**Background**

A construction-kit brand wants a wearable hydraulic hand for builders aged ten and up. It is an exoskeleton hand with three long fingers and a thumb, worn on the right hand. The wearer's own finger movements drive it through fluid, so that the builder sees and feels how hydraulics carry force. Between sessions it is shown on a stand.

**Goals**

- Each digit bends 62° at its knuckle with 0.16 N m there. This must take no more than 25 N from a finger, or 45 N from the thumb.
- Each long fingertip turns through at least 110° in all.
- Each digit carries 60 g at its tip.
- The digits open by themselves when the wearer lets go.
- The thumb swings at least 90° by hand to face the fingers. The two outer fingers fan out. All three stay where they are set.

**Constraints**

- Volume: 60,000 kits a year.
- Works cost of the boxed kit: 16 euros at most.
- Size on the stand, as displayed: 240 mm wide, 200 mm deep and 400 mm high at most. Mass with the stand: 500 g at most.
- It takes hands up to 80 mm across the knuckles and 35 mm thick.
- Every hydraulic part holds 4 bar.
- No batteries or electrics. The fluid must be harmless when spilled and easy to refill at home.
- The buyer builds it without tools or adhesive. The glove lifts off its stand by hand.
- It belongs to the brand's existing 8 mm system: holes 8 mm apart, round holes of 4.9 mm, and cross-shaped axles of 4.7 mm. Its pieces must work with those that customers own.
- It is used indoors, with wet hands and occasional spills.

**Design reasoning**

**What a digit has to do**

1. *Loads.* A straight finger reaches 204 mm from its root, and its knuckle sits 88 mm up, so the tip is 116 mm from the knuckle. The 60 g load asks 0.6 N × 116 mm = 0.07 N m. The finger's own weight adds less than 0.03 N m. The required 0.16 N m therefore sets the cylinder, not the payload.

2. *Fluid.* Water is harmless and comes from the tap. Each digit gets its own closed circuit of one master, one hose and one slave, so one leak disables one digit.

**Turning a push into a curl**

3. *Where the slave pushes.* The slave lies 16 mm behind the spine. Its rod is pinned 16 mm behind and 16 mm below the knuckle.
   - A pin level with the knuckle is the obvious alternative. Its lever arm shrinks from 16 to 8.7 mm at 62°, so 11 N gives only 0.10 N m there.
   - With the lower pin the arm grows from 16 to 21 mm. The same 11 N gives 0.18 N m straight and 0.23 N m curled, for a stroke of 22.8 mm.

4. *The fingertip.* A second cylinder in each finger would add three circuits and three more controls, which the cost aim rules out. Two links, 33 mm between holes, run from the spine's end to the tip segment instead. This crossed four-bar folds the tip joint from 5° to 66° as the knuckle goes from 0° to 62°. The thumb needs only one knuckle, so its tip is fixed.

**Fitting the master on the back of the hand**

5. *Short and fat against long and slim.* The master's bore is 12.8 mm and the slave's 9.6 mm, an area ratio of 1.78. The master then moves 12.8 mm.
   - With equal bores it would move 22.8 mm. Its rod end would come within 37 mm of the barrel's eye, while the spring's seat alone would lie 38.5 mm out.

6. *Ring force.* For 11 N at the slave, the master needs 11 × 1.78 = 20 N, plus 16 N for the compressed spring and about 2.4 N of seal drag (an estimate). That makes 38 N.
   - A finger pulling directly would exceed its 25 N. Each finger ring therefore sits on a lever, 40 mm out against 16 mm to a pull link. The link lifts a rocker, 24 mm to the link and 32 mm to the rod. The ring moves about twice as far as the master, so 20 N is enough.
   - The thumb may push with 45 N, so its ring sits directly on the master's rod, across the palm.

7. *Return.* A stainless spring on each master gives 9 N at rest and 16 N pushed in. It draws the water back. At rest, (9 − 2.4) / 1.78 = 3.7 N remains at the slave to open the digit.

**Keeping water in with moulded parts**

8. *Seals.* An O-ring in a groove would sit across the rod's parting seam. A closed EPDM plunger snaps over the rod's head instead, so no seam meets the water. One lip faces the pressure and one the suction.

9. *Barrels.* They are clear ABS, so that the builder sees the piston. At 4 bar the master's 1.3 mm wall carries 0.4 × 6.4 / 1.3 = 2 MPa.

10. *Hoses.* Bought polyurethane hose, 3 × 4.3 mm and rated at 8 bar, pushes over barbs of 3.8 mm. At 4 bar the water pulls at a joint with 0.4 × 11.3 = 4.5 N, so clamps are left out to save cost. The finger hoses loop behind the spine. The thumb's has a loop behind the palm that pays out as the thumb swings.

**Joints that stay where the hand puts them**

11. *Hubs.* The thumb and the two outer fingers turn on click hubs: four sprung pawls on a wheel of 36 teeth, in 10° steps. A plain friction joint would lose its grip with wear and wet. With pawls 1.15 mm thick, holding torque is estimated at 1.3 N m, against 0.45 N m from the thumb's rated pinch and 1.1 N m from its hardest. The pawl disc is acetal, which springs. The toothed disc is polycarbonate.

**A frame from the 8 mm system**

12. *Body.* Three fifteen-hole rails lie on the back of the hand, each with its lever, rocker and master. A palm bar carries one pad. The hand has 40 mm between rails and pad, and 88 mm between the side beams.

13. *Materials and moulding.* At 60,000 kits a year every plastic piece but the bought hoses is injection moulded, and the plungers are pressed in rubber.
   - Beams are ABS, the cheaper plastic, 7.4 × 7.8 mm. Pockets leave a 1 mm web between holes, which saves mass and avoids sinks. They draw without slides.
   - Pins and axles are acetal, which springs and runs well in ABS. Friction pins have ribs to 4.98 mm in holes of 4.9 mm.
   - The cranks and pull links, which carry the levers' force in only 3.8 mm of thickness, are polycarbonate.
   - Cross holes grip in two arms and are free in the other two, so an axle goes in by hand.

**Making the cylinders at the factory**

- Snap the plunger onto the rod. On a master, cement the guide behind the flange.
- Grease the piston, slide the barrel over it and snap on the cap.
- Thread on the master's spring, then cement the rod eye.

The buyer needs no adhesive, because each cylinder arrives closed.

**Building and refilling at home**

- Pump each cylinder under water, nipple up, until no air comes.
- Build the three rail units and join them with the wrist pins and four-pin blocks.
- Add the side beams, arch, thumb hub, palm bar and thumb master.
- Add the finger hubs and guard, then pin on each finger and the thumb.
- Thread each hose through the frame and fill it. With the master's rod right out and the digit straight, push it onto its two full cylinders.
- Build the stand and lower the glove into its sockets.

To refill, pull off the hose, hold the glove under water with the nipples up and pump the cylinders again. Fill the hose and push it back on, again with the master's rod right out and the digit straight.

**Check against the brief**

- *Knuckle, 62°:* just reached on all four digits by calculation, with no stroke to spare, so trapped air or a swelling hose would cost some degrees; to be tested. Every hose swells somewhat under load, so the master needs a longer stroke, still to be worked out. When fanned out, the index finger closes on the thumb, so it gets its 62° only when turned in by 10°; whether that will do is for the buyer to say. The 62° take the master's whole stroke, 12.8 × 1.78 = 22.8 mm at the slave, so each hose goes on with the master's rod right out and the digit straight. Filled with its master 0.7 mm in, the thumb would reach only 59°.
- *Knuckle, 0.16 N m:* met by calculation, with 0.18 N m at the weakest position. It takes about 20 N at a finger and 40 N at the thumb, of the 25 and 45 N allowed. Friction is to be tested.
- *Fingertip, 110°:* met, 123°.
- *60 g at each tip:* met by calculation: straight, 0.10 N m against 0.18; half curled, where the links speed the tip up 1.8 times, at most 0.18 against 0.24.
- *Opening by itself:* to be tested, since it depends on seal drag and trapped air.
- *Thumb swing, 90°:* met in angle, 103°; whether a ten-year-old can swing it by hand, against 27 N, is to be tested. The outer fingers fan out: met, in 10° steps. Holding of all three hubs is to be tested; by calculation the thumb's holds 1.3 N m against a peak of 1.1 N m.
- *Size:* met, about 211 × 181 × 357 mm against 240 × 200 × 400 mm.
- *Mass, 500 g:* estimated at 365 to 410 g with the stand; to be weighed.
- *Hand, 80 × 35 mm:* met, with 88 × 40 mm of room.
- *4 bar:* barrels met, with 2 MPa in the wall and 0.75 × 0.4 × (6.4 / 1.3)² = 7 MPa in the master's floor, where ABS yields at about 40 MPa; seals and hose joints to be tested.
- *No electrics, harmless fluid, no tools or adhesive, lift-off stand:* met. Fingers push tap water, pins and axles go in by hand with 20 to 25 N, and the glove only rests in its sockets.
- *8 mm system:* met in round holes of 4.9 mm and axles of 4.7 mm. The tip links' 33 mm is off the grid and must become 32 mm, or be agreed with the buyer. The fit with customers' own pieces is to be tested.
- *Easy refilling:* to be tested, since the built-in cylinders go under water with the whole glove.
- *Wet hands and spills:* met; every piece is of plastic, rubber or stainless steel.
- *16 euros:* not costed; moulds, pieces, the assembly of eight cylinders and the box have to be, before release. Linked tips, unclamped hoses, ABS beams and repeated pieces serve it.

**Weak spots**

- *Finger roots.* At 4 bar a straight finger presses with 29 N × 16 / 116 = 4 N at its tip. That puts 4 × 204 / 16 = 51 N on root pins that let go at about 40 N. The finger unplugs and has to be pushed back in. This stays open: the pins must sit 24 mm apart, on a longer block and seat, which brings the pull down to 34 N but isn't in the model yet.
- *Thumb hub.* Its peak load is estimated at 1.1 N m. Pawls 0.9 mm thick would hold only 0.7 N m, so a very hard pinch would turn it. Their stiffness grows with the cube of their thickness: at 1.15 mm they hold 0.7 × 2.09 = 1.46 N m, less about a tenth because the plate under them gives too, which leaves 1.3 N m. In return each click strains the acetal by up to 2.6 %, and the thumb, 49 mm from the hub's axis, takes 27 N to swing. Whether acetal bears that, the hub's two discs stay snapped together and a ten-year-old can still swing the thumb has to be tested.

design.py (build123d, millimetres) builds the pieces and their assembly, and ends with product, the parts list, where each made piece names the folder of its shop programs. Its other words: bodies: what moves as one, the first standing still; joins: how the copies of a body hold; joints: a tree, each at 0 in the pose drawn; flexible: thin and springy; loops: pins that close a linkage; couples: gears, screws, belts and cables; springs: their two ends; cables: drawn only; order: each copy with the way it comes from, and how far; show: about six seconds of the product at work; tube: a soft hose that may be pinched shut; slings: cloth or cord fast to two bodies; carries: the load of its use; yearly: how many are made in a year; spec: the ratings, loads, sizes and flows of such a product; drives: what moves each axis; tools: tool points with their payload. Part 1 of 2:

FILE: design.py
"""A wearable hand of three fingers and a thumb, built from an 8 mm pin-and-beam kit."""
import math
from contextlib import contextmanager
from functools import cache

from build123d import *


# ---------------------------------------------------------------- the 8 mm pin-and-beam standard
PITCH = 8
BEAM_W, BEAM_T, THIN_T = 7.4, 7.8, 3.8
# Axles and smooth pins run with 0.2 of play; such kits come from moulds that are tuned to +-0.02.
HOLE_D, HOLE_SEAT, RECESS_D, RECESS_H = 4.9, 2.4, 6.2, 0.8
# A cross hole grips by 0.08 in two of its arms. The other two are free, so its wall springs oval and an axle goes in with about 25 N.
CROSS_HOLE_D, CROSS_HOLE_FREE, CROSS_HOLE_ARM = 4.62, 4.8, 1.9
AXLE_D, AXLE_ARM, AXLE_LEAD = 4.7, 1.84, 0.4
# A friction pin grips by 0.08 on four ribs, the corners of a square, and is slit or slotted in every pitch, so that they give.
FRICTION_D, RIB_SQUARE, SHANK_D, SMOOTH_D, PIN_BORE = 4.98, 4, 4.8, 4.7, 3.2
COLLAR_D, COLLAR_L = 5.9, 1.6
# A pin's two legs close by 0.35 each, at 3 % of strain; it goes in with about 20 N, and its ramps let go at about 40 N.
LIP_D, LIP_W, LIP_L, LIP_RAMP = 5.6, 3.2, 0.75, 0.25
SLIT_W, SLIT_L, RELIEF_W, RELIEF_L = 1.8, 6.3, 1.2, 6
END_GAP = 0.1  # each piece ends this far short of its place on the grid
POCKET_L, POCKET_W, POCKET_RING_D, WEB = 3, 5.2, 6.9, 1
BLOCK_POCKET_W, FRAME_POCKET_W = POCKET_W + BEAM_T - BEAM_W, 4.2
WINDOW_L, WINDOW_W = 4.6, 1.2
DRAFT, HOLE_DRAFT = 0.6, 1.5
SLOPE, HOLE_SLOPE = (math.tan(math.radians(angle)) for angle in (DRAFT, HOLE_DRAFT))
BEND = math.degrees(math.atan2(4, 3))  # of the bent beam: a 3-4-5 triangle
TIP_BEND = 22.5
SLEEVE_D, SLEEVE_FLUTE_AT, SLEEVE_POCKET_W, SOLID_SLIT_W = 7, 1.95, 1.8, 2.2
LINK_L = 33
PULL_L, PULL_KINK = 8, 13
RACK_TEETH, RACK_PITCH, RACK_DEPTH = 10, 2.5, 1.7

# ---------------------------------------------------------------- fairings: X along the digit, Y to the palm, Z outward
SKIN, FAIRING_OUT, SOLE_T, BOSS_D = 1.2, 11.9, 7.1, 7.6
HEM, APRON, APRON_AT = 1.2, BOSS_D / 2, 16  # the skin ends HEM beyond the last row of holes, and from APRON_AT on it covers the bosses
CROSS_AT, SCOOP_D, SCOOP_FLOOR, SCOOP_EDGE = 12, 7.8, 4.9, -1.8
RIB_W, RIB_H, BOSS_TIE = 1.2, 0.3, 3.2
# rows of holes, outline beyond the cross tube, its corner radius, places of the underside holes, ribs (from, to, across)
LONG_FAIRING = dict(rows=3, edge=[(15, SCOOP_EDGE), (47, 1.5), (56, 16 + APRON)], round=3, bosses=(12, 20, 28), ribs=[(9, 39, 7), (9, 45, 11)])
SHORT_FAIRING = dict(rows=3, edge=[(15, SCOOP_EDGE), (28, -0.5), (39.5, 16 + APRON)], round=3, bosses=(12, 20, 28), ribs=[(9, 23, 7), (9, 29, 11)])
TIP_FAIRING = dict(rows=2, edge=[(13, SCOOP_EDGE), (24.5, 4), (24.5, 8 + HEM)], round=2.4, bosses=(12,), ribs=[(16, 21, 4)])

# ---------------------------------------------------------------- click hubs
# Each pawl gives way at 19 N; on flanks of 53 degrees the four hold 1.3 N m, against 1.1 N m from the thumb's hardest pinch.
HUB_D, HUB_PLATE, HUB_ROOF, HUB_RIM, HUB_GAP = 23.6, 1.1, 2, 1.4, 0.1
HUB_NECK_W, HUB_NECK_AT, HUB_RIB = 14, 9, 3  # the gusset between disc and arm, and the ribs in the dish
SPIGOT_D, SPIGOT_GRIP, SPIGOT_SLIT, SPIGOT_MOAT, BARB, BARB_W, BARB_L = 7.4, 0.06, 0.9, 1.1, 0.45, 3.6, 0.9
CLICKS, CLICK_ROOT_R, CLICK_TIP_R, CLICK_H, CLICK_DEPTH, CLICK_PLAY = 36, 6.5, 7.3, 1, 0.25, 0.05
PAWL_ANGLES = (45, 135, 225, 315)  # pawls and barbs stand askew to the arm, so that a rib runs straight into its neck
PAWL_R, PAWL_T, PAWL_W, PAWL_TOP, PAWL_HEAD_W, PAWL_HEAD_H = 8.2, 1.15, 6.4, 1.7, 3.7, 0.9
HUB_SLOT_W = 1.5  # the slots under the pawls' heads are straight

# ---------------------------------------------------------------- rings
RING_D, RING_BAND, RING_H, RING_AT, RING_DRAFT = 27, 2.4, 3, 21, 5
RING_RIB_T, RING_RIB_H = 1.4, 5.5

# ---------------------------------------------------------------- cylinders: X from the barrel's eye along the rod
SLAVE = dict(eye=7.4, outer=12, bore=9.6, start=7.8, floor=9, end=54.2, port=5.6, cap=14.2, head=4.4, neck=3)
MASTER = dict(eye=8, outer=15.4, bore=12.8, start=5, floor=6.3, end=39, port=7.3, cap=17.4, head=7.6, neck=6)
CAP_T, CAP_SKIRT, CAP_WINDOW, CAP_PLAY = 1.2, 3.6, 3, 0.1
LUG_H, LUG_W, LUG_L = 0.45, 2.6, 2  # the cap's skirt stretches by 1.5 % over two ramped lugs, which then stand in its windows
NIPPLE_D, NIPPLE_BARB_D, NIPPLE_BARB_L, NIPPLE_BORE, NIPPLE_L, WELL_D = 3.4, 3.8, 2.2, 1.6, 5, 2.8  # for a hose 3 x 4.3
ROD_D, ROD_PLAY, FLUTE_W, FLUTE_H = 4.8, 0.3, 1.4, 1.3
# The seal is a closed rubber plunger, as in a syringe, so no seam of the rod meets the water. One lip faces the pressure and one the
# suction. A circuit's four lips bear on their bores with 8 N, reckoned at the master, so the spring opens the digit up to a friction of 0.8.
PLUNGER_L, SEAL_LIP_L, SEAL_LIP_T, SEAL_GRIP, SEAL_WAIST, SEAL_HUB = 4.2, 1.6, 0.8, 0.3, 0.3, 1.6  # the last three from the bore's wall
NOSE_L, NOSE_SLOT, NECK_L, NECK_WEB, HEAD_L = 1.8, 1.2, 1.4, 2, 2.4
PISTON_PLAY, FLANGE_T = 0.2, 1.2
PISTON_L = NOSE_L + PLUNGER_L + FLANGE_T
GUIDE_L, GUIDE_T = 11.6, 1  # with the flange, the master's guide bears over 12.8; the rod slides when pushed up to 30 degrees askew
SOCKET_D, SOCKET_L, SOCKET_RIM, PEG_D, PEG_L, PEG_PLAY = 6.8, 8, 1, 3.6, 3.6, 0.06
SPRING_D, SPRING_WIRE, SPRING_COILS, SPRING_FREE, SPRING_WELL_D = 6.6, 0.7, 19, 48, 7.2  # 9 N at rest, 16 N pushed in
HOSE_D, HOSE_BORE, CUFF_D, CUFF_BORE = 4.3, 3, 4.7, 3.3
AREA_RATIO = (MASTER["bore"] / SLAVE["bore"]) ** 2

# ---------------------------------------------------------------- layout, in pitches from the middle finger's root corner
ROOT_Z = 153.5  # mm above the floor
STAND_SEAT = PITCH - BEAM_W  # the glove sinks this far until it sits on the stand
FINGER_X, SPREAD = 6, 10
KNUCKLE_Z, SPINE_END, CRANK = 11, 13, 2
SEGMENT_END = (-1.4, 5.2)  # the bent beam's last hole, from the knuckle
FINGER_FLEX, THUMB_FLEX, FULL_FLEX = 5, 1, 62
RAIL_X, RAIL_Y, ROCKER_Z, WRIST_Z = 4, 7, -12, -14
MASTER_EYE = (3, -3)
ROCKER_LIFT = 9
THUMB_HUB, THUMB_ROOT = (-8, 2, -2), (-9, 8, -1)
PALM_Y = 14  # the hand has 40 mm between the rails and the pad
THUMB_MASTER, THUMB_MASTER_TILT, THUMB_RING_DROOP = (2, PALM_Y + 1, -6), 11, 4


def turned(point, angle, about=(0, 0)):
    """A point (y, z) after a turn toward the palm."""
    c, s = math.cos(math.radians(angle)), math.sin(math.radians(angle))
    return about[0] + point[0] * c + point[1] * s, about[1] - point[0] * s + point[1] * c


def lean(a, b):
    """How far the line from a to b leans from +z toward the palm."""
    return math.degrees(math.atan2(b[0] - a[0], b[1] - a[1]))


def corner(a, b, opposite):
    """A triangle's angle between its sides a and b."""
    return math.degrees(math.acos((a * a + b * b - opposite * opposite) / (2 * a * b)))


def rod_pin(flex):
    return turned((-CRANK, -CRANK), flex, (0, KNUCKLE_Z))


def slave_length(flex):
    return PITCH * math.dist((-CRANK, 0), rod_pin(flex))


def rocker_pin(hole, lift=ROCKER_LIFT):
    return turned((-hole, 0), lift, (RAIL_Y, ROCKER_Z))


SLAVE_IN = slave_length(0)
SLAVE_STROKE = slave_length(FULL_FLEX) - SLAVE_IN
MASTER_STROKE = SLAVE_STROKE / AREA_RATIO
MASTER_OUT = PITCH * math.dist(MASTER_EYE, rocker_pin(4)) + (slave_length(FINGER_FLEX) - SLAVE_IN) / AREA_RATIO
MASTER_IN = MASTER_OUT - MASTER_STROKE
PULL_REACH = math.hypot(*turned((0, 3), PULL_KINK, (0, PULL_L)))
SPRING_SEAT = MASTER["floor"] + PISTON_L + GUIDE_T + MASTER_STROKE + CAP_T


def master_length(flex):
    return MASTER_OUT - (slave_length(flex) - SLAVE_IN) / AREA_RATIO


def rocker_lift(flex):
    pivot = (RAIL_Y, ROCKER_Z)
    return 90 + lean(pivot, MASTER_EYE) - corner(math.dist(pivot, MASTER_EYE), 4, master_length(flex) / PITCH)


def lever_swing(flex):
    """The ring lever's angle: it lifts the rocker by the pull link."""
    pivot, foot = (RAIL_Y, 0), rocker_pin(3, rocker_lift(flex))
    return lean(pivot, foot) % 360 + corner(CRANK, math.dist(pivot, foot), PULL_REACH) - 270


def tip_joint(flex):
    return turned(SEGMENT_END, flex, (0, KNUCKLE_Z))


def tip_fold(flex):
    """The tip's angle to the spine: a crossed four-bar of spine end, link, axle under the orange fairings and tip joint."""
    anchor = (0, SPINE_END)
    return lean(tip_joint(flex), anchor) % 360 - corner(math.dist(tip_joint(flex), anchor), math.sqrt(2), LINK_L / PITCH) - 45


def span(angle):
    return [round(angle(flex) - angle(FINGER_FLEX), 1) for flex in (0, FULL_FLEX)]


# ================================================================ features that the pieces share
LOW = (Align.CENTER, Align.CENTER, Align.MIN)
ALONG_X = Plane.YZ.location
ALONG_Y = Rot(-90, 0, 0)


def drafted(outline, height):
    """An outline raised to both sides of the parting, with draft."""
    with BuildPart(mode=Mode.PRIVATE) as slab:
        extrude(outline, height / 2, both=True, taper=DRAFT)
    return slab.part


def rolled(profile):
    """A profile (x, radius) turned about X."""
    with BuildPart(mode=Mode.PRIVATE) as piece:
        with BuildSketch():
            Polygon(*profile, align=None)
        revolve(axis=Axis.X)
    return piece.part


@cache
def pin_hole(length=BEAM_T, beyond=1, slope=HOLE_SLOPE, seat=HOLE_SEAT):
    """The room of a round hole along Z: a straight seat in the middle, draft beyond it, and a recess at each mouth for a pin's collar or lip."""
    land = length / 2 - RECESS_H
    drawn = [(HOLE_D / 2, seat / 2), (HOLE_D / 2 + (land - seat / 2) * slope, land)] if slope and land > seat / 2 else [(HOLE_D / 2, land)]
    half = [*drawn, (RECESS_D / 2 - RECESS_H * slope, land), (RECESS_D / 2 + beyond * slope, length / 2 + beyond), (0, length / 2 + beyond)]
    with BuildPart(mode=Mode.PRIVATE) as room:
        with BuildSketch(Plane.XZ):
            Polygon(*half, *[(r, -z) for r, z in reversed(half) if z], align=None)
        revolve(axis=Axis.Z)
    return room.part


@cache
def cross(along_x, along_y, arm):
    with BuildSketch(mode=Mode.PRIVATE) as section:
        for across, angle in ((along_x, 0), (along_y, 90)):
            with BuildSketch():
                Rectangle(across + 1, arm, rotation=angle)
                Circle(across / 2, mode=Mode.INTERSECT)
    return section.sketch


def cross_hole():
    """The section of a cross hole; its arms along X grip."""
    return cross(CROSS_HOLE_D, CROSS_HOLE_FREE, CROSS_HOLE_ARM)


@cache
def axle_hole(length=BEAM_T + 2, draft=0.0):
    """The room of a cross hole along Z."""
    with BuildPart(mode=Mode.PRIVATE) as room:
        extrude(cross_hole(), length / 2, both=True, taper=-draft)
    return room.part


@cache
def pocket_outline(width=POCKET_W):
    with BuildSketch(mode=Mode.PRIVATE) as outline:
        Rectangle(POCKET_L, width)
        with GridLocations(PITCH, 0, 2, 1):
            Circle(POCKET_RING_D / 2, mode=Mode.SUBTRACT)
    return outline.sketch


@cache
def pocket(thickness=BEAM_T, recessed=(True, True), width=POCKET_W):
    """The two waisted pockets that core a beam out between two holes; their mouths run into the recesses of round ones."""
    mouth = Plane.XY.offset(-thickness / 2 - END_GAP)
    with BuildPart(mode=Mode.PRIVATE) as room:
        extrude(mouth * pocket_outline(width), (thickness - WEB) / 2 + END_GAP, taper=DRAFT)
        for side, joined in zip((-1, 1), recessed):
            if joined:
                with BuildSketch(mouth), Locations((side * POCKET_L / 2, 0)):
                    Rectangle(POCKET_L + 0.4, width)
                extrude(amount=RECESS_H + END_GAP, taper=DRAFT)
        mirror(about=Plane.XY)
    return room.part


@cache
def spool(at_end=True, width=BLOCK_POCKET_W):
    """The room between the two rims of a hole along Y. A web ties the hole to its piece, which may end here toward +X."""
    with BuildPart(mode=Mode.PRIVATE) as room:
        with BuildSketch(Plane.XY.offset(-BEAM_T / 2 - END_GAP)):
            Rectangle(PITCH + 0.2, width)
        extrude(amount=BEAM_T / 2 + END_GAP, taper=DRAFT)
        mirror(about=Plane.XY)
        with Locations((-PITCH if at_end else 0, 0)):
            Box(2 * PITCH, PITCH, WEB, mode=Mode.SUBTRACT)
        with Locations(ALONG_Y):
            Cylinder(POCKET_RING_D / 2, PITCH, mode=Mode.SUBTRACT)
    return room.part


def bars(runs, width=BEAM_W):
    """The outline of straight runs with round ends; each run is two points, in pitches."""
    with BuildSketch(mode=Mode.PRIVATE) as outline:
        for a, b in runs:
            a, b = Vector(a) * PITCH, Vector(b) * PITCH
            with Locations((a + b) / 2):
                SlotCenterToCenter((b - a).length, width, rotation=math.degrees(math.atan2((b - a).Y, (b - a).X)))
    return outline.sketch


def holes_of(runs):
    """The holes along each run, a pitch apart."""
    found = {}
    for a, b in runs:
        count = round(math.dist(a, b))
        for k in range(count + 1) if abs(math.dist(a, b) - count) < 0.01 else (0, count):
            found[tuple(round(u + (v - u) * k / count, 3) for u, v in zip(a, b))] = True
    return list(found)


def beam(runs, axles=(), thickness=BEAM_T, outline=None, keyed_at=0):
    """A beam along the runs: cross holes at the places in axles, round holes elsewhere, pockets between."""
    holes = holes_of(runs)
    gaps = [(a, b) for k, a in enumerate(holes) for b in holes[:k] if abs(math.dist(a, b) - 1) < 0.01]
    with BuildPart(mode=Mode.PRIVATE) as piece:
        add(drafted(outline or bars(runs), thickness))
        if round_holes := [Vector(h) * PITCH for h in holes if h not in axles]:
            with Locations(*round_holes):
                add(pin_hole(thickness), mode=Mode.SUBTRACT)
        for h in axles:
            run = next(r for r in runs if h in holes_of([r]))
            with Locations(Location(Vector(h) * PITCH, keyed_at - lean(*run))):
                add(axle_hole(draft=DRAFT), mode=Mode.SUBTRACT)
        for a, b in gaps:
            with Locations(Location((Vector(a) + Vector(b)) * PITCH / 2, 90 - lean(a, b))):
                add(pocket(thickness, (a not in axles, b not in axles)), mode=Mode.SUBTRACT)
    return piece.part


def path(*points):
    return list(zip(points, points[1:]))


# ================================================================ beams: holes along Z, an end, corner or middle hole at the origin
BEAMS = {  # runs, cross holes
    **{f"beam_{n}": (path((0, 0), (n - 1, 0)), ()) for n in (3, 5, 11, 13, 15)},
    "angle_2x4": (path((3, 0), (0, 0), (0, 1)), [(3, 0)]),
    "angle_3x5": (path((4, 0), (0, 0), (0, 2)), ()),
    "bent_beam": (path((0, 0), (6, 0), (7.2, 1.6)), [(0, 0), (7.2, 1.6)]),
    "double_bent_beam": (path((0, 0), (6, 0), (8, 2), (8, 4)), [(0, 0), (8, 4)]),
    "tee_beam": ([((0, -1), (0, 1)), ((0, 0), (2, 0))], ()),
    "socket_block": (path((-1, 1), (-1, 0), (1, 0), (1, 1)), [(0, 0)]),
    "crank": (path((0, 0), (1, 0)), [(0, 0), (1, 0)]),
    "pull_link": (path((0, 0), (PULL_L, 0)), [(0, 0)]),
    "tip_link": (path((0, 0), (LINK_L / PITCH, 0)), [(0, 0)]),
    "quadrant": (path((2, 0), (0, 0), (0, 2)), [(2, 0), (0, 0), (0, 2)]),
}


def make_beam_3():
    return beam(*BEAMS["beam_3"])


def make_beam_5():
    return beam(*BEAMS["beam_5"])


def make_beam_11():
    return beam(*BEAMS["beam_11"])


def make_beam_13():
    return beam(*BEAMS["beam_13"])


def make_beam_15():
    return beam(*BEAMS["beam_15"])


def make_angle_2x4():
    return beam(*BEAMS["angle_2x4"])


def make_angle_3x5():
    return beam(*BEAMS["angle_3x5"])


def make_bent_beam():
    return beam(*BEAMS["bent_beam"])


def make_tee_beam():
    return beam(*BEAMS["tee_beam"])


def make_double_bent_beam():
    runs, axles = BEAMS["double_bent_beam"]
    a, b = (Vector(p) * PITCH for p in runs[1])
    slot = (b - a).length - 2 * PITCH
    with BuildPart() as piece:
        add(beam(runs, axles))
        slant = Plane((a + b) / 2, x_dir=b - a, z_dir=(0, 0, 1))
        with BuildSketch(slant):
            SlotCenterToCenter(slot, HOLE_D)
        extrude(amount=BEAM_T, both=True, taper=-DRAFT, mode=Mode.SUBTRACT)
        with BuildSketch(slant.offset(BEAM_T / 2), slant.offset(-BEAM_T / 2)):
            SlotCenterToCenter(slot, RECESS_D)
        extrude(amount=RECESS_H, both=True, mode=Mode.SUBTRACT)
        with Locations(slant), GridLocations(slot + PITCH, 0, 2, 1):
            add(pocket(), mode=Mode.SUBTRACT)
    return piece.part


def make_socket_block():
    """Bridges the stand's socket; its back is dished, so that the rocker above it turns freely."""
    with BuildPart() as piece:
        add(beam(*BEAMS["socket_block"]))
        with BuildSketch():
            with Locations((0, -PITCH - BEAM_W / 2 + 0.35)):
                Circle(PITCH)
        extrude(amount=BEAM_T, both=True, taper=-DRAFT, mode=Mode.SUBTRACT)
    return piece.part


def make_crank():
    return beam(*BEAMS["crank"], THIN_T)


def make_pull_link():
    return beam(*BEAMS["pull_link"], THIN_T, keyed_at=-PULL_KINK)


def make_tip_link():
    with BuildPart() as piece:
        add(beam(*BEAMS["tip_link"], THIN_T))
        with BuildSketch(Plane.XY.offset(THIN_T / 2), Plane.XY.offset(-THIN_T / 2)):
            with Locations((LINK_L / 2, 0)):
                SlotOverall(LINK_L - PITCH, POCKET_W)
        extrude(amount=(THIN_T - WEB) / 2, both=True, mode=Mode.SUBTRACT)
    return piece.part


def make_quadrant():
    runs, axles = BEAMS["quadrant"]
    outer, rib = 2 * PITCH + BEAM_W / 2, 2.2
    with BuildSketch() as outline:
        Circle(outer)
        Rectangle(outer, outer, align=Align.MIN, mode=Mode.INTERSECT)
        add(bars(runs))
    with BuildPart() as piece:
        add(beam(runs, axles, THIN_T, outline.sketch))
        with BuildSketch():
            Circle(outer - rib)
            with Locations((BEAM_W / 2, BEAM_W / 2)):
                Rectangle(outer, outer, align=Align.MIN, mode=Mode.INTERSECT)
        extrude(amount=THIN_T, both=True, mode=Mode.SUBTRACT)
    return piece.part


def eye_blank():
    with BuildSketch(mode=Mode.PRIVATE) as outline:
        Circle(BEAM_W / 2)
    return drafted(outline.sketch, BEAM_T)


def make_spacer():
    with BuildPart() as piece:
        add(eye_blank())
        add(pin_hole(), mode=Mode.SUBTRACT)
    return piece.part


def make_half_bush():
    with BuildPart() as piece:
        Cylinder(BEAM_W / 2, THIN_T)
        chamfer(piece.edges().filter_by(GeomType.CIRCLE), 0.3)
        add(axle_hole(), mode=Mode.SUBTRACT)
    return piece.part


FRAME_THROUGH = [(x, y) for x in (-2, 2) for y in (-2, 0, 2)]
FRAME_SIDE = [((x, y), "x") for x in (-2, 2) for y in (-1, 1)] + [((x, y), "y") for x in (-1, 0, 1) for y in (-2, 2)]


def make_frame():
    """Five holes square. Inside, the side holes end in channels, so that the core draws out."""
    outer, inner = 4 * PITCH + BEAM_T, 4 * PITCH - BEAM_T
    with BuildPart() as piece:
        with BuildSketch(mode=Mode.PRIVATE) as outline:
            RectangleRounded(outer, outer, BEAM_T / 2)
            with GridLocations(outer + 1, 3 * PITCH + 1, 2, 2):
                Circle(1.3, mode=Mode.SUBTRACT)
            with GridLocations(3 * PITCH + 1, outer + 1, 2, 2):
                Circle(1.3, mode=Mode.SUBTRACT)
        add(drafted(outline.sketch, BEAM_W))
        with BuildSketch():
            Rectangle(inner, inner)
            Rectangle(2 * PITCH + RECESS_D, inner + 2 * RECESS_H)
            with GridLocations(0, 2 * PITCH, 1, 2):
                Rectangle(inner + 2 * RECESS_H, RECESS_D)
        extrude(amount=BEAM_T, both=True, taper=-DRAFT, mode=Mode.SUBTRACT)
        with Locations(*[Vector(h) * PITCH for h in FRAME_THROUGH]):
            add(pin_hole(), mode=Mode.SUBTRACT)
        with Locations(*[Pos(Vector(h) * PITCH) * (ALONG_X if way == "x" else ALONG_Y) for h, way in FRAME_SIDE]):
            add(pin_hole(beyond=0.1, slope=0), mode=Mode.SUBTRACT)
        with Locations(*[Location(Vector(h) * PITCH, 90 if way == "x" else 0) for h, way in FRAME_SIDE]):
            add(spool(at_end=False, width=FRAME_POCKET_W), mode=Mode.SUBTRACT)
    return piece.part


# ================================================================ cross blocks: a row along X, holes along Z and along Y
BLOCKS = {  # round holes along Z, cross holes along Y, round holes along Y
    "cross_block": ((0, 1), (2,), ()),
    "double_cross_block": ((1,), (0, 2), ()),
    "pin_cross_block": ((0, 1), (), (2,)),
    "rack": ((0, 6), (1, 5), ()),
    "four_pin_block": ((0, 2), (), (1,)),
}


def block(through, keyed, side):
    last = max(through + keyed + side)
    with BuildPart(mode=Mode.PRIVATE) as piece:
        with BuildSketch(mode=Mode.PRIVATE) as plan:
            add(bars([((0 if 0 in through else -1, 0), (last if last in through else last + 1, 0))], BEAM_T))
        add(drafted(plan.sketch, 2 * BEAM_T))
        with BuildSketch(Plane.XZ):
            add(bars([((-1 if 0 in through else 0, 0), (last + 1 if last in through else last, 0))], BEAM_T))
        extrude(amount=PITCH, both=True, mode=Mode.INTERSECT)
        with Locations(*[(k * PITCH, 0) for k in through]):
            add(pin_hole(), mode=Mode.SUBTRACT)
        for k in keyed:
            with Locations(Pos(k * PITCH) * ALONG_Y):
                add(axle_hole(), mode=Mode.SUBTRACT)
            with Locations((k * PITCH, 0)):  # the window lets the cross hole spring
                Box(WINDOW_W, WINDOW_L, 2 * BEAM_T, mode=Mode.SUBTRACT)
            if k in (0, last):
                with Locations(Location((k * PITCH, 0), 0 if k else 180)):
                    add(spool(), mode=Mode.SUBTRACT)
        for k in side:
            with Locations(Pos(k * PITCH) * ALONG_Y):
                add(pin_hole(slope=0), mode=Mode.SUBTRACT)
        for k in range(last):
            if {k, k + 1} <= set(through + keyed):
                with Locations(((k + 0.5) * PITCH, 0)):
                    add(pocket(BEAM_T, (k in through, k + 1 in through), BLOCK_POCKET_W), mode=Mode.SUBTRACT)
    return piece.part


def make_cross_block():
    return block(*BLOCKS["cross_block"])


def make_double_cross_block():
    return block(*BLOCKS["double_cross_block"])


def make_pin_cross_block():
    return block(*BLOCKS["pin_cross_block"])


def make_rack():
    top, length = BEAM_T / 2, RACK_TEETH * RACK_PITCH
    with BuildPart() as piece:
        add(block(*BLOCKS["rack"]))
        with BuildSketch(Plane.XZ):
            with Locations((3 * PITCH, top - RACK_DEPTH)), GridLocations(RACK_PITCH, 0, RACK_TEETH, 1):
                Polygon((-0.35, 0), (0.35, 0), (0.97, RACK_DEPTH), (-0.97, RACK_DEPTH), align=None)
        extrude(amount=PITCH, both=True, mode=Mode.SUBTRACT)
        with BuildSketch(Plane.XY.offset(-top)):  # cored from below
            with Locations((3 * PITCH, 0)):
                RectangleRounded(length - 1, BEAM_T - 3, 1)
        extrude(amount=BEAM_T - RACK_DEPTH - 1.3, taper=1, mode=Mode.SUBTRACT)
    return piece.part


def make_twin_block():
    """Two round holes along Z, half a pitch to each side, under one cross hole along X."""
    with BuildPart() as piece:
        with BuildSketch(mode=Mode.PRIVATE) as plan:
            SlotCenterToCenter(PITCH, BEAM_W)
            Rectangle(BEAM_T, 2 * PITCH, align=(Align.CENTER, Align.MIN))
        add(drafted(plan.sketch, 2 * BEAM_T))
        with BuildSketch(Plane.YZ):
            SlotCenterToCenter(2 * PITCH, BEAM_T)
        extrude(amount=2 * PITCH, both=True, mode=Mode.INTERSECT)
        with GridLocations(PITCH, 0, 2, 1):
            add(pin_hole(), mode=Mode.SUBTRACT)
        add(pocket(), mode=Mode.SUBTRACT)
        with Locations(Pos(0, PITCH) * ALONG_X):
            add(axle_hole(), mode=Mode.SUBTRACT)
        with Locations((0, PITCH)):
            Box(WINDOW_L, WINDOW_W, 2 * BEAM_T, mode=Mode.SUBTRACT)
        with Locations(Location((0, PITCH), 90)):
            add(spool(), mode=Mode.SUBTRACT)
    return piece.part


def flutes(start, end):
    """The room of four flutes along X, between the arms of a sleeve's cross hole."""
    spacing = 2 * SLEEVE_FLUTE_AT + PITCH
    with BuildPart(mode=Mode.PRIVATE) as room:
        with BuildSketch(Plane.YZ.offset(start)), GridLocations(spacing, spacing, 2, 2):
            RectangleRounded(PITCH, PITCH, 0.4)
        extrude(amount=end - start)
    return room.part


def angle_connector(pitches):
    """A round hole along Z between two closed sleeves; the straight one is an axle socket.
    No slide can draw along the slanted one, so it has its pin moulded on, and is cored from its sides"""
    end, r, slanted = 1.5 * PITCH - END_GAP, SLEEVE_D / 2, Rot(0, 0, TIP_BEND)
    with BuildPart(mode=Mode.PRIVATE) as piece:
        add(eye_blank())
        with Locations(Rot(0, 0, 180), slanted):
            add(rolled([(0.1, 0), (0.1, r), (end - 0.3, r), (end, r - 0.3), (end, 0)]))
            add(flutes(PITCH / 2 + 0.5, end - 1.2), mode=Mode.SUBTRACT)
        with Locations(Pos(END_GAP - PITCH - 1) * ALONG_X):
            add(axle_hole(PITCH + 2), mode=Mode.SUBTRACT)
        with Locations(slanted):
            add(rolled([(end, 0), (end, COLLAR_D / 2), (end + END_GAP, COLLAR_D / 2), (end + END_GAP, 0)]))
        with Locations(slanted * Pos(end + END_GAP)):
            add(shank(pitches, hollow=False))
        for side in (-1, 1):
            with BuildSketch(Plane.XY.offset(side * WEB / 2)), Locations(slanted * Pos(PITCH - 0.5)):
                SlotOverall(PITCH - 1, SLEEVE_POCKET_W)
            extrude(amount=side * r, taper=-DRAFT, mode=Mode.SUBTRACT)
        add(pin_hole(seat=0), mode=Mode.SUBTRACT)
    return piece.part


def make_angle_connector():
    return angle_connector(2)


def make_thumb_connector():
    return angle_connector(1)


def make_axle_joiner():
    end, waist = 1.5 * PITCH - END_GAP, PITCH / 2
    with BuildPart() as piece:
        add(rolled([(-end, 0), (-end, 3.7), (-waist, 3.7), (1 - waist, 3.4), (waist - 1, 3.4), (waist, 3.7), (end, 3.7), (end, 0)]))
        for start, stop in ((-waist - 0.5, -0.6), (0.6, waist + 0.5)):
            add(flutes(start, stop), mode=Mode.SUBTRACT)
        with Locations(ALONG_X):
            add(axle_hole(4 * PITCH), mode=Mode.SUBTRACT)
    return piece.part


def make_pin_joiner():
    """A sleeve for two pins, whose lips spring out into the window."""
    length = 2 * PITCH - 2 * END_GAP
    with BuildPart() as piece:
        with Locations(ALONG_X):
            Cylinder(BEAM_T / 2, length)
            add(pin_hole(length, slope=0), mode=Mode.SUBTRACT)
        Box(2 * (RECESS_H + END_GAP), LIP_D + 0.2, 2 * BEAM_T, mode=Mode.SUBTRACT)
    return piece.part


# ================================================================ pins and axles: along X
@cache
def shank(pitches, friction=True, hollow=True):
    """Half a collar at the origin and a shank; its end is slit into two legs, whose lips snap into a hole's recess."""
    end, r = pitches * PITCH - END_GAP, (SHANK_D if friction else SMOOTH_D) / 2
    bore, slit, relief = (PIN_BORE / 2, SLIT_W, RELIEF_W) if hollow else (0, SOLID_SLIT_W, SOLID_SLIT_W)
    with BuildPart(mode=Mode.PRIVATE) as piece:
        add(rolled([(0, bore), (0, COLLAR_D / 2), (COLLAR_L / 2, COLLAR_D / 2), (COLLAR_L / 2, r), (end, r), (end, bore)]))
        if friction:
            with BuildSketch(Plane.YZ):
                Circle(FRICTION_D / 2)
                Rectangle(RIB_SQUARE, RIB_SQUARE, mode=Mode.INTERSECT)
                Circle(PIN_BORE / 2, mode=Mode.SUBTRACT)
            extrude(amount=end - LIP_L - LIP_RAMP)
        with BuildPart():
            add(rolled([(end - LIP_L, r), (end - LIP_L + LIP_RAMP, LIP_D / 2), (end, r)]))
            Box(3 * end, 2 * LIP_D, LIP_W, mode=Mode.INTERSECT)
        with BuildSketch():
            with Locations((end, 0)):
                SlotOverall(2 * SLIT_L, slit)
            if friction and pitches > 1:
                with Locations(((PITCH + COLLAR_L / 2) / 2, 0)):
                    SlotOverall(RELIEF_L, relief)
        extrude(amount=LIP_D, both=True, mode=Mode.SUBTRACT)
    return piece.part


@cache
def axle(start, end):
    r = AXLE_D / 2
    with BuildPart(mode=Mode.PRIVATE) as piece:
        with BuildSketch(Plane.YZ.offset(start)):
            Rectangle(AXLE_D + 1, AXLE_ARM)
            Rectangle(AXLE_ARM, AXLE_D + 1)
        extrude(amount=end - start)
        add(rolled([(start, 0), (start, r - AXLE_LEAD), (start + AXLE_LEAD, r), (end - AXLE_LEAD, r), (end, r - AXLE_LEAD), (end, 0)]), mode=Mode.INTERSECT)
    return piece.part


def pin(pitches, friction=True):
    """The collar lies at the origin: one pitch toward -X, the rest toward +X."""
    with BuildPart(mode=Mode.PRIVATE) as piece:
        add(shank(pitches - 1, friction))
        add(shank(1, friction), rotation=(0, 0, 180))
    return piece.part


def make_pin_2():
    return pin(2)


def make_pin_3():
    return pin(3)


def make_smooth_pin():
    return pin(3, friction=False)


def make_axle_pin_2():
    """One pitch of cross axle toward -X, the pin toward +X."""
    with BuildPart() as piece:
        add(shank(1))
        add(axle(END_GAP - PITCH, COLLAR_L / 2))
        with Locations(ALONG_X):
            Cylinder(COLLAR_D / 2, COLLAR_L / 2, align=LOW)
    return piece.part


AXLES = (2, 3, 4, 5, 11)


def plain_axle(pitches):
    return axle(END_GAP - pitches * PITCH / 2, pitches * PITCH / 2 - END_GAP)


def make_axle_2():
    return plain_axle(2)


def make_axle_3():
    return plain_axle(3)


def make_axle_4():
    return plain_axle(4)


def make_axle_5():
    return plain_axle(5)


def make_axle_11():
    return plain_axle(11)


def stub():
    """A pin that is moulded onto a block, half a pitch along X."""
    with BuildPart(mode=Mode.PRIVATE) as piece:
        with Locations((PITCH / 2, 0)):
            add(shank(1))
        add(rolled([(1, 0), (1, COLLAR_D / 2), (PITCH / 2, COLLAR_D / 2), (PITCH / 2, 0)]))
    return piece.part


def make_head_pin():
    """A pin along X on a head with a round hole along Z."""
    with BuildPart() as piece:
        add(eye_blank())
        add(stub())
        add(pin_hole(), mode=Mode.SUBTRACT)
    return piece.part


def make_four_pin_block():
    with BuildPart() as piece:
        add(block(*BLOCKS["four_pin_block"]))
        with Locations((PITCH, 0)):
            add(spool(at_end=False, width=POCKET_W), mode=Mode.SUBTRACT)
        with Locations(*[Location((x, 0), angle) for x in (0, 2 * PITCH) for angle in (90, -90)]):
            add(stub())
        with Locations((0, 0), (2 * PITCH, 0)):
            add(pin_hole(), mode=Mode.SUBTRACT)
    return piece.part


# ================================================================ fairings
def fairing_section(rows, inset=0.0, beyond=HEM):
    """The section across X, filled: a quarter ellipse from the top row round to the flank."""
    hem, flank, top = (rows - 1) * PITCH + beyond, (rows - 1) * PITCH - 3, BEAM_W / 2
    with BuildSketch(Plane.YZ, mode=Mode.PRIVATE) as section:
        with Locations((flank, 0)):
            Ellipse(flank + top - inset, FAIRING_OUT - inset)
            Rectangle(3 * PITCH, 2 * PITCH, align=(Align.MAX, Align.MIN), mode=Mode.INTERSECT)
            Rectangle(hem - flank + (inset > 0), FAIRING_OUT - inset, align=Align.MIN)
    return section.sketch


def sole_holes(rows):
    """The holes in a fairing's base, (Y, Z) in pitches."""
    return [(k, 0) for k in range(rows)] + [(rows - 1, 1)]


def sole_face():
    """The inner face of a fairing's base, which leans for draft."""
    return Plane((SOLE_T, 0, FAIRING_OUT), x_dir=(0, 1, 0), z_dir=(1, 0, -SLOPE))


def sole_pocket(rows):
    with BuildSketch(Plane.YZ, mode=Mode.PRIVATE) as room:
        add(Plane.YZ.to_local_coords(fairing_section(rows, SKIN)))
        with Locations((-PITCH, BOSS_D / 2)):
            Rectangle(rows * PITCH - BOSS_D / 2, PITCH, align=Align.MIN, mode=Mode.INTERSECT)
    return room.sketch


def fairing(rows, edge, round, bosses, ribs):
    last, (length, hem) = (rows - 1) * PITCH, edge[-1]
    bottom, r, tube = last + BOSS_D / 2, BEAM_W / 2, rows > 2
    step = [(APRON_AT, hem), (APRON_AT, last + HEM)] if hem > last + HEM else []
    with BuildSketch(Plane.XY.offset(-1), mode=Mode.PRIVATE) as outline:
        Polygon((1, SCOOP_EDGE), *edge, *step, (1, last + HEM), align=None)
        fillet(outline.vertices().sort_by(Axis.X)[-2:], round)
    with BuildPart(mode=Mode.PRIVATE) as piece:
        # the skin, trimmed to its outline
        extrude(fairing_section(rows, 0, PITCH), length, dir=(1, 0, 0))
        extrude(fairing_section(rows, SKIN, PITCH), length, dir=(1, 0, 0), mode=Mode.SUBTRACT)
        extrude(outline.sketch, 2 * PITCH, dir=(0, 0, 1), mode=Mode.INTERSECT)
        split(bisect_by=Plane.XY.offset(skin_height(rows, SCOOP_EDGE, SKIN / 2) - 0.05))
        # the base, with its holes along X
        with BuildPart() as sole:
            with BuildSketch(Plane.YZ.offset(END_GAP)):
                add(Plane.YZ.to_local_coords(fairing_section(rows)))
                Circle(r)
                Polygon((0, -r), (last, -r), (last + r, 0), (bottom, PITCH), (last, PITCH), (0, 0), align=None)
                with Locations((last, 0)):
                    Circle(r)
                with Locations((last, PITCH)):
                    Circle(BOSS_D / 2)
            extrude(amount=PITCH)
            split(bisect_by=sole_face(), keep=Keep.BOTTOM)
        # bosses for the holes in the underside, tied to each other and to the skin
        middle, spread = (bosses[0] + bosses[-1]) / 2, bosses[-1] - bosses[0]
        with BuildPart():
            with Locations((middle, bottom, PITCH)):
                Box(spread + BEAM_W + 0.04, PITCH, FAIRING_OUT - SKIN / 2 - PITCH, align=(Align.CENTER, Align.MAX, Align.MIN))
                extrude(outline.sketch, 2 * PITCH, dir=(0, 0, 1), mode=Mode.INTERSECT)
                Box(spread + HOLE_D, PITCH, BOSS_TIE, align=(Align.CENTER, Align.MAX, Align.CENTER))
            with Locations(*[Plane((x, bottom, PITCH), z_dir=(0, -1, 0)) for x in bosses]):
                Cylinder(r, PITCH, align=LOW)
            split(bisect_by=Plane((middle, bottom - SOLE_T + 0.2, FAIRING_OUT), z_dir=(0, 1, SLOPE)))
        if tube:  # the cross tube, at the floor of a scoop in the skin
            upright, scoop = Pos(CROSS_AT, 0) * Rot(0, -90, 0), SCOOP_D / 2
            with BuildPart():
                with Locations(upright):
                    add(rolled([(SCOOP_FLOOR - 2, 0), (SCOOP_FLOOR - 2, r - 0.1), (SCOOP_FLOOR, scoop + 0.95), (FAIRING_OUT, scoop + 1.1), (FAIRING_OUT, 0)]))
                extrude(fairing_section(rows, SKIN / 2), 3 * PITCH, dir=(1, 0, 0), mode=Mode.INTERSECT)
                split(bisect_by=Plane.ZX.offset(SCOOP_EDGE))
            with Locations((CROSS_AT, 0)):
                Cone(r - 0.04, r - 0.04 + BEAM_T * SLOPE, BEAM_T)
            with Locations(upright):
                add(rolled([(BEAM_T / 2, 0), (BEAM_T / 2, RECESS_D / 2 + 0.1), (SCOOP_FLOOR + 0.7, scoop), (FAIRING_OUT, scoop + 0.15), (FAIRING_OUT, 0)]), mode=Mode.SUBTRACT)
            with Locations((CROSS_AT, 0)):
                add(pin_hole(beyond=2), mode=Mode.SUBTRACT)
        add(sole_rooms(rows), mode=Mode.SUBTRACT)
        add(boss_rooms(rows, bosses), mode=Mode.SUBTRACT)
        for start, end, y in ribs:
            with BuildPart():
                with BuildSketch(Plane.XY.offset(skin_height(rows, y, SKIN / 2))), Locations(((start + end) / 2, y)):
                    SlotOverall(end - start, RIB_W)
                extrude(amount=2 * SKIN)
                extrude(fairing_section(rows, -RIB_H), length, dir=(1, 0, 0), mode=Mode.INTERSECT)
    return piece.part


def skin_height(rows, y, inset=0.0):
    flank = (rows - 1) * PITCH - 3
    return (FAIRING_OUT - inset) * math.sqrt(1 - (max(flank - y, 0) / (flank + BEAM_W / 2 - inset)) ** 2)


def sole_rooms(rows):
    """The holes and the pockets in a fairing's base."""
    with BuildPart(mode=Mode.PRIVATE) as rooms:
        for y, z in sole_holes(rows):
            with Locations(Pos(-1, y * PITCH, z * PITCH) * ALONG_X):
                Cylinder(RECESS_D / 2, 1 + END_GAP + RECESS_H, align=LOW)
                Cylinder(HOLE_D / 2, 1 + SOLE_T + 0.2, align=LOW)
        extrude(sole_pocket(rows), SOLE_T - SKIN, dir=(1, 0, 0))
        for a, b in path(*[Vector(0, *hole) * PITCH for hole in sole_holes(rows)]):
            between = Plane((a + b) / 2, x_dir=b - a, z_dir=(1, 0, 0))
            extrude(between * pocket_outline(), SOLE_T - SKIN, taper=DRAFT)
            with Locations(between):
                Box(PITCH - 2, POCKET_W, END_GAP + RECESS_H, align=LOW)
    return rooms.part


def boss_rooms(rows, bosses):
    """The holes in a fairing's underside."""
    bottom = (rows - 1) * PITCH + BEAM_T / 2
    with BuildPart(mode=Mode.PRIVATE) as rooms:
        for x in bosses:
            with Locations(Plane((x, bottom + 1, PITCH), z_dir=(0, -1, 0))):
                Cylinder(RECESS_D / 2, 1 + RECESS_H, align=LOW)
                Cylinder(HOLE_D / 2, 1 + SOLE_T + 0.2, align=LOW)
    return rooms.part


def other_hand(left):
    with BuildPart(mode=Mode.PRIVATE) as piece:
        add(left)
        mirror(about=Plane.XY, mode=Mode.REPLACE)
    return piece.part


@cache
def make_long_fairing_left():
    return fairing(**LONG_FAIRING)


def make_long_fairing_right():
    return other_hand(make_long_fairing_left())


@cache
def make_short_fairing_left():
    return fairing(**SHORT_FAIRING)


def make_short_fairing_right():
    return other_hand(make_short_fairing_left())


@cache
def make_tip_fairing_left():
    return fairing(**TIP_FAIRING)


def make_tip_fairing_right():
    return other_hand(make_tip_fairing_left())


# ================================================================ click hubs: axis Z, arm along X
HUB_ARM = path((2, 0), (4, 0))


def hub_dish(side, plate):
    """A dished disc on one side of the parting, and its arm of three holes, which keeps its full height up to the other disc's rim."""
    face, root = Plane.XY.offset(side * HUB_GAP / 2), BEAM_W / 2 - 0.1
    with BuildSketch(mode=Mode.PRIVATE) as neck:
        Rectangle(2 * PITCH, 2 * root, align=(Align.MIN, Align.CENTER))
        Circle(HUB_D / 2 + 0.3, mode=Mode.SUBTRACT)
    with BuildPart(mode=Mode.PRIVATE) as piece:
        add(drafted(neck.sketch, BEAM_T))
        with BuildSketch(face):
            Circle(HUB_D / 2)
            Polygon((HUB_NECK_AT, -HUB_NECK_W / 2), (2 * PITCH, 0.1 - root), (2 * PITCH, root - 0.1), (HUB_NECK_AT, HUB_NECK_W / 2), align=None)
        extrude(amount=side * (BEAM_T - HUB_GAP) / 2, taper=DRAFT)
        with BuildSketch(face):
            Circle(HUB_D / 2 - HUB_RIM)
        extrude(amount=side * ((BEAM_T - HUB_GAP) / 2 - plate), taper=DRAFT, mode=Mode.SUBTRACT)
        with Locations((2 * PITCH, 0)):
            Cylinder(POCKET_RING_D / 2, 2 * BEAM_T, mode=Mode.SUBTRACT)
        add(beam(HUB_ARM))
    return piece.part


def barb_lanes(width):
    """A strip along each pair of the spigot's barbs."""
    with BuildSketch(mode=Mode.PRIVATE) as lanes:
        for angle in PAWL_ANGLES[:2]:
            Rectangle(HUB_D, width, rotation=angle)
    return lanes.sketch


def barb_windows():
    """The openings through which the core reaches the spigot's barbs"""
    with BuildSketch(mode=Mode.PRIVATE) as windows:
        Circle(SPIGOT_D / 2 + SPIGOT_MOAT)
        Circle(SPIGOT_D / 2, mode=Mode.SUBTRACT)
        add(barb_lanes(BARB_W + 0.4), mode=Mode.INTERSECT)
    return windows.sketch


def click_wheel(play=0.0):
    """The outline of the teeth, with one of them toward +X."""
    with BuildSketch(mode=Mode.PRIVATE) as wheel:
        Polygon(*[Vector((CLICK_ROOT_R if k % 2 else CLICK_TIP_R) + play).rotate(Axis.Z, 180 * k / CLICKS) for k in range(2 * CLICKS)], align=None)
    return wheel.sketch


def pawl(floor):
    """An upright leaf, whose head reaches inward over a slot in the plate and holds three teeth."""
    with BuildPart(mode=Mode.PRIVATE) as leaf:
        for z in (floor, PAWL_TOP):
            less = (z - floor) * SLOPE
            with BuildSketch(Plane.XY.offset(z)):
                with Locations((PAWL_R + PAWL_T / 2 - less, 0)):
                    Rectangle(PAWL_T, PAWL_W - 2 * less)
        loft(ruled=True)
        with BuildSketch(Plane.XY.offset(PAWL_TOP)):
            with Locations((PAWL_R, 0)):
                Rectangle(HUB_SLOT_W, PAWL_HEAD_W, align=(Align.MAX, Align.CENTER))
            Circle(CLICK_TIP_R - CLICK_DEPTH, mode=Mode.SUBTRACT)
            add(click_wheel(CLICK_PLAY), mode=Mode.SUBTRACT)
        extrude(amount=-PAWL_HEAD_H)
    return leaf.part


def make_pawl_disc():
    """The hub's fixed half: a spigot with a barb on each of four tongues, and four sprung pawls; a collar and ribs lead the barbs' pull to the rim."""
    floor, top, r, collar = HUB_PLATE - BEAM_T / 2, BEAM_T / 2, SPIGOT_D / 2, 2 * (PAWL_R - HUB_SLOT_W)
    with BuildPart() as piece:
        add(hub_dish(-1, HUB_PLATE))
        extrude(barb_windows(), BEAM_T, both=True, mode=Mode.SUBTRACT)
        with BuildSketch(Plane.XY.offset(floor)):
            RectangleRounded(collar, collar, (collar - PAWL_W) / 2, rotation=PAWL_ANGLES[0])
            for angle in (0, 90):
                Rectangle(HUB_D - HUB_RIM, HUB_RIB, rotation=angle)
            Circle(r + SPIGOT_MOAT, mode=Mode.SUBTRACT)
        extrude(amount=-floor - HUB_GAP / 2)
        with Locations((0, 0, floor)):
            Cylinder(r, top - floor, align=LOW)
        with BuildPart():
            with Locations((0, 0, top - BARB_L)):
                Cone(r + BARB, r, BARB_L, align=LOW)
            extrude(barb_lanes(BARB_W), BEAM_T, mode=Mode.INTERSECT)
        add(pin_hole(), mode=Mode.SUBTRACT)
        for angle in (0, 90):
            with BuildSketch(Plane.XY.offset(floor + 0.6)):
                Rectangle(SPIGOT_D + SPIGOT_MOAT, SPIGOT_SLIT, rotation=angle)
            extrude(amount=BEAM_T, taper=-DRAFT, mode=Mode.SUBTRACT)
        with BuildSketch(Plane.XY.offset(floor)):
            with PolarLocations(PAWL_R - HUB_SLOT_W / 2, len(PAWL_ANGLES), PAWL_ANGLES[0]):
                Rectangle(HUB_SLOT_W, PAWL_W)
        extrude(amount=-HUB_PLATE, mode=Mode.SUBTRACT)
        with PolarLocations(0, len(PAWL_ANGLES), PAWL_ANGLES[0]):
            add(pawl(floor))
    return piece.part

def make_toothed_disc():
    """The hub's turning half, with a wheel of teeth for the pawls round the spigot's bearing."""
    roof, top, r = BEAM_T / 2 - HUB_ROOF, BEAM_T / 2, (SPIGOT_D - SPIGOT_GRIP) / 2
    with BuildPart() as piece:
        add(hub_dish(1, HUB_ROOF))
        extrude(Pos(0, 0, roof) * Rot(0, 0, PAWL_ANGLES[0]) * click_wheel(), -CLICK_H)
        with Locations((0, 0, HUB_GAP / 2)):
            Cylinder(r + 1.4, roof, align=LOW)
        Cylinder(r, 2 * BEAM_T, mode=Mode.SUBTRACT)
        with Locations((0, 0, top - BARB_L - HUB_GAP / 2)):
            Cylinder(r + BARB + 0.2, BEAM_T, align=LOW, mode=Mode.SUBTRACT)
    return piece.part


# ================================================================ finger ring: lies in XY, hinged along Y
def make_ring():
    lug = PITCH - END_GAP - THIN_T / 2
    with BuildPart() as piece:
        with BuildSketch() as plan:
            with Locations((RING_AT, 0)):
                Circle(RING_D / 2)
            with Locations((PITCH - 0.8, 0)):
                Rectangle(3, 2 * lug + 2)
            with Locations((2.6, -lug), (2.6, lug)):
                Rectangle(PITCH, 2, align=(Align.MIN, Align.CENTER))
            with Locations((RING_AT, 0)):
                Circle(RING_D / 2 - RING_BAND, mode=Mode.SUBTRACT)
        extrude(amount=RING_H / 2, both=True, taper=RING_DRAFT)
        with BuildSketch(), Locations((PITCH, 0)):
            Rectangle(RING_RIB_T, 2 * lug + 1)
        extrude(amount=RING_RIB_H / 2, both=True, taper=RING_DRAFT / 2)
        for y in (-lug, lug):
            with BuildPart():
                with Locations(Pos(0, y) * ALONG_Y):
                    Cylinder(BEAM_W / 2, THIN_T + 1)
                with BuildSketch():
                    with Locations((0, y)):
                        Rectangle(2 * PITCH, THIN_T)
                extrude(amount=BEAM_T, both=True, taper=DRAFT, mode=Mode.INTERSECT)
        with Locations(ALONG_Y):
            add(axle_hole(3 * PITCH), mode=Mode.SUBTRACT)
    return piece.part


# ================================================================ cylinders: along X, eyes along Z, nipple toward -Y
def barrel_room(size):
    """The bore, its lead-in for the seal, and the well that leads to the nipple."""
    r, well = size["bore"] / 2, min(size["floor"], size["port"] - NIPPLE_BORE)
    floor = [(well, 0), (well, WELL_D / 2), (size["floor"], WELL_D / 2)] if size["port"] < size["floor"] else [(size["floor"], 0)]
    return rolled([*floor, (size["floor"], r), (size["end"] - 1, r), (size["end"], r + 0.3), (size["end"], 0)])


def nipple_root(size):
    return size["eye"] / 2 if size["port"] < size["start"] else size["outer"] / 2


def port_room(size):
    with BuildPart(mode=Mode.PRIVATE) as room:
        with Locations(Plane((size["port"], -1, 0), z_dir=(0, -1, 0))):
            Cylinder(NIPPLE_BORE / 2, nipple_root(size) + NIPPLE_L, align=LOW)
    return room.part


def barrel(size):
    r, root = size["outer"] / 2, nipple_root(size)
    with BuildPart(mode=Mode.PRIVATE) as piece:
        add(rolled([(size["start"] - 0.2, 0), (size["start"], r - 0.5), (size["start"] + 0.5, r), (size["end"], r), (size["end"], 0)]))
        with BuildSketch(mode=Mode.PRIVATE) as lug:
            Circle(size["eye"] / 2)
            Rectangle(size["start"] + 0.5, size["eye"], align=(Align.MIN, Align.CENTER))
        add(drafted(lug.sketch, BEAM_T))
        with Locations(Location((size["port"], 0), -90)):
            tip, barb = root + NIPPLE_L, root + NIPPLE_L - NIPPLE_BARB_L
            add(rolled([(1, 0), (1, NIPPLE_D / 2), (barb, NIPPLE_D / 2), (barb, NIPPLE_BARB_D / 2), (tip, NIPPLE_D / 2 - 0.1), (tip, 0)]))
        with BuildPart():
            catch = size["end"] - LUG_L
            add(rolled([(catch, 0), (catch, r + LUG_H), (catch + 0.5, r + LUG_H), (size["end"], r - 0.05), (size["end"], 0)]))
            Box(3 * size["end"], LUG_W, 2 * size["outer"], mode=Mode.INTERSECT)
        add(pin_hole(), mode=Mode.SUBTRACT)
        add(barrel_room(size), mode=Mode.SUBTRACT)
        add(port_room(size), mode=Mode.SUBTRACT)
    return piece.part


def make_slave_barrel():
    return barrel(SLAVE)


def make_master_barrel():
    return barrel(MASTER)


def cap(size, well=0.0):
    """Axis Z, seated on the barrel's rim at z = 0. A well seats the spring and stops the piston; two windows take the barrel's lugs, and vent."""
    r, seat, rod = size["cap"] / 2, (size["outer"] + CAP_PLAY) / 2, (ROD_D + ROD_PLAY) / 2
    inner = [(rod, CAP_T), (rod, -1.5), (rod + 1.2, -1.5), (rod + 1.2, 0)]
    if well:
        w = SPRING_WELL_D / 2
        inner = [(w + well * SLOPE, CAP_T), (w, -well), (rod, -well), (rod, -well - CAP_T), (w + 1.1, -well - CAP_T), (w + 1.1 + (well + CAP_T) * SLOPE, 0)]
    with BuildPart(mode=Mode.PRIVATE) as piece:
        with BuildSketch(Plane.XZ):
            Polygon(*inner, (seat, 0), (seat, 0.8 - CAP_SKIRT), (seat + 0.2, -CAP_SKIRT), (r, -CAP_SKIRT), (r - 0.06, CAP_T - 0.3), (r - 0.36, CAP_T), align=None)
        revolve(axis=Axis.Z)
        with Locations((0, 0, -LUG_L - CAP_PLAY / 2)), GridLocations(2 * r, 0, 2, 1):
            Box(2 * (r - size["bore"] / 2 + 0.3), CAP_WINDOW, PITCH, align=LOW, mode=Mode.SUBTRACT)
    return piece.part


def make_slave_cap():
    return cap(SLAVE)


def make_master_cap():
    return cap(MASTER, MASTER["end"] - SPRING_SEAT)


def head_profile(size):
    """The mushroom head that holds a plunger: (distance from the flange, radius)."""
    r = size["head"] / 2
    return [(NECK_L, r), (NECK_L + 0.6, r), (NECK_L + HEAD_L, r - 1), (NECK_L + HEAD_L, 0)]


def plunger(size):
    """Axis Z, from the face that lies on the rod's flange to the nose that meets the barrel's floor. The lips are drawn as moulded."""
    r = size["bore"] / 2
    hub, waist = r - SEAL_HUB, r - SEAL_WAIST
    lip = [(hub + 0.1, SEAL_LIP_L), (waist - SEAL_LIP_T, SEAL_LIP_L), (r - 0.4, 0), (r - 0.05, 0), (r + SEAL_GRIP, 0.35), (waist, SEAL_LIP_L)]
    recess = [(size["neck"] / 2, 0), (size["neck"] / 2, NECK_L), *[(radius, z) for z, radius in head_profile(size)]]
    with BuildPart(mode=Mode.PRIVATE) as piece:
        with BuildSketch(Plane.XZ):
            Polygon(*reversed(recess), (hub, 0), *lip, *[(radius, PLUNGER_L - z) for radius, z in reversed(lip)],
                    (hub - 0.4, PLUNGER_L + NOSE_L), (0, PLUNGER_L + NOSE_L), align=None)
        revolve(axis=Axis.Z)
        if size["port"] < size["floor"]:  # a slot lets the water past the nose while that sits on the well's mouth
            with Locations((0, 0, PLUNGER_L + NOSE_L)):
                Box(NOSE_SLOT, 2 * r, 2 * NOSE_SLOT, mode=Mode.SUBTRACT)
    return piece.part


def make_slave_seal():
    return plunger(SLAVE)


def make_master_seal():
    return plunger(MASTER)


def piston_rod(size, closed):
    """From the head in the plunger to the peg in the eye; x counts from the plunger's nose."""
    r, face, shoulder = (size["bore"] - PISTON_PLAY) / 2, PISTON_L - FLANGE_T, closed - size["floor"] - SOCKET_L
    peg, flute, draft = (PEG_D - PEG_PLAY) / 2, (PISTON_L + 3, shoulder - 3), r * SLOPE
    with BuildPart(mode=Mode.PRIVATE) as piece:
        add(rolled([(face, 0), (face + draft, r), (PISTON_L - draft, r), (PISTON_L, ROD_D / 2), (shoulder, ROD_D / 2), (shoulder, peg),
                    (shoulder + PEG_L - 0.4, peg), (shoulder + PEG_L, peg - 0.3), (shoulder + PEG_L, 0)]))
        extrude(Plane.YZ.offset(face + draft) * cross(size["neck"], size["neck"], NECK_WEB), -NECK_L - draft)
        add(rolled([(face - NECK_L, 0), *[(face - x, radius) for x, radius in head_profile(size)]]))
        with BuildSketch(Plane.XY.offset(ROD_D / 2), Plane.XY.offset(-ROD_D / 2)):
            with Locations((sum(flute) / 2, 0)):
                SlotOverall(flute[1] - flute[0], FLUTE_W)
        extrude(amount=FLUTE_H, both=True, mode=Mode.SUBTRACT)
    return piece.part


def make_slave_rod():
    return piston_rod(SLAVE, SLAVE_IN)


def make_master_rod():
    return piston_rod(MASTER, MASTER_IN)


def make_master_guide():
    """Axis Z: a cup that is cemented to the back of the flange and passes round the spring's well. Its rim runs in the bore"""
    rim, hole = (MASTER["bore"] - PISTON_PLAY) / 2, (ROD_D + PEG_PLAY) / 2
    foot = rim - GUIDE_L * SLOPE
    with BuildPart() as piece:
        with BuildSketch(Plane.XZ):
            Polygon((hole, 0), (foot, 0), (rim, GUIDE_L), (rim - GUIDE_T, GUIDE_L), (foot - GUIDE_T, GUIDE_T), (hole, GUIDE_T), align=None)
        revolve(axis=Axis.Z)
    return piece.part


def peg_room():
    return rolled([(-SOCKET_L, 0), (-SOCKET_L, PEG_D / 2), (PEG_L + 0.3 - SOCKET_L, PEG_D / 2), (PEG_L + 0.3 - SOCKET_L, 0)])


def make_rod_eye():
    with BuildPart() as piece:
        add(eye_blank())
        add(rolled([(-SOCKET_L, 0), (-SOCKET_L, BEAM_W / 2), (SOCKET_RIM - SOCKET_L, BEAM_W / 2), (SOCKET_RIM - SOCKET_L, SOCKET_D / 2), (-0.1, SOCKET_D / 2), (-0.1, 0)]))
        add(pin_hole(), mode=Mode.SUBTRACT)
        add(peg_room(), mode=Mode.SUBTRACT)
    return piece.part


def spring_length(flex):
    return master_length(flex) - SOCKET_L - SPRING_SEAT


def spring(flex):
    with BuildPart(mode=Mode.PRIVATE) as piece:
        Cylinder(SPRING_D / 2, spring_length(flex), align=LOW)
        Cylinder(SPRING_D / 2 - SPRING_WIRE, spring_length(flex), align=LOW, mode=Mode.SUBTRACT)
    return piece.part


def make_return_spring():
    return spring(FINGER_FLEX)


def make_thumb_return_spring():
    """The same spring as it lies on the thumb's master, which is drawn further out."""
    return spring(THUMB_FLEX)


# ================================================================ the kit's pieces: name, mould, material, colour
GREY, DARK, BLACK, ORANGE = "#b3b8be plastic", "#62676c plastic", "#1d1e21 plastic", "#f58410 plastic"
BLUE, TAN, RED, CLEAR = "#1c5fc6 plastic", "#e4c677 plastic", "#d9242b plastic", "clear #00aed0"
ABS, PC, POM, EPDM = "ABS", "PC", "acetal (POM)", "rubber EPDM"
MADE = {
    "Grey beam 3": ("beam_3", ABS, GREY),
    "Grey beam 5": ("beam_5", ABS, GREY),
    "Black beam 5": ("beam_5", ABS, BLACK),
    "Grey beam 11": ("beam_11", ABS, GREY),
    "Dark beam 11": ("beam_11", ABS, DARK),
    "Grey beam 13": ("beam_13", ABS, GREY),
    "Grey beam 15": ("beam_15", ABS, GREY),
    "Dark angle 2x4": ("angle_2x4", ABS, DARK),
    "Grey angle 2x4": ("angle_2x4", ABS, GREY),
    "Black angle 2x4": ("angle_2x4", ABS, BLACK),
    "Grey angle 3x5": ("angle_3x5", ABS, GREY),
    "Dark angle 3x5": ("angle_3x5", ABS, DARK),
    "Black angle 3x5": ("angle_3x5", ABS, BLACK),
    "Grey bent beam": ("bent_beam", ABS, GREY),
    "Black bent beam": ("bent_beam", ABS, BLACK),
    "Grey tee beam": ("tee_beam", ABS, GREY),
    "Grey double bent beam": ("double_bent_beam", ABS, GREY),
    "Orange double bent beam": ("double_bent_beam", ABS, ORANGE),
    "Socket block": ("socket_block", ABS, BLACK),
    "Grey crank": ("crank", PC, GREY),
    "Pull link": ("pull_link", PC, GREY),
    "Tip link": ("tip_link", ABS, DARK),
    "Orange quadrant": ("quadrant", ABS, ORANGE),
    "Grey quadrant": ("quadrant", ABS, GREY),
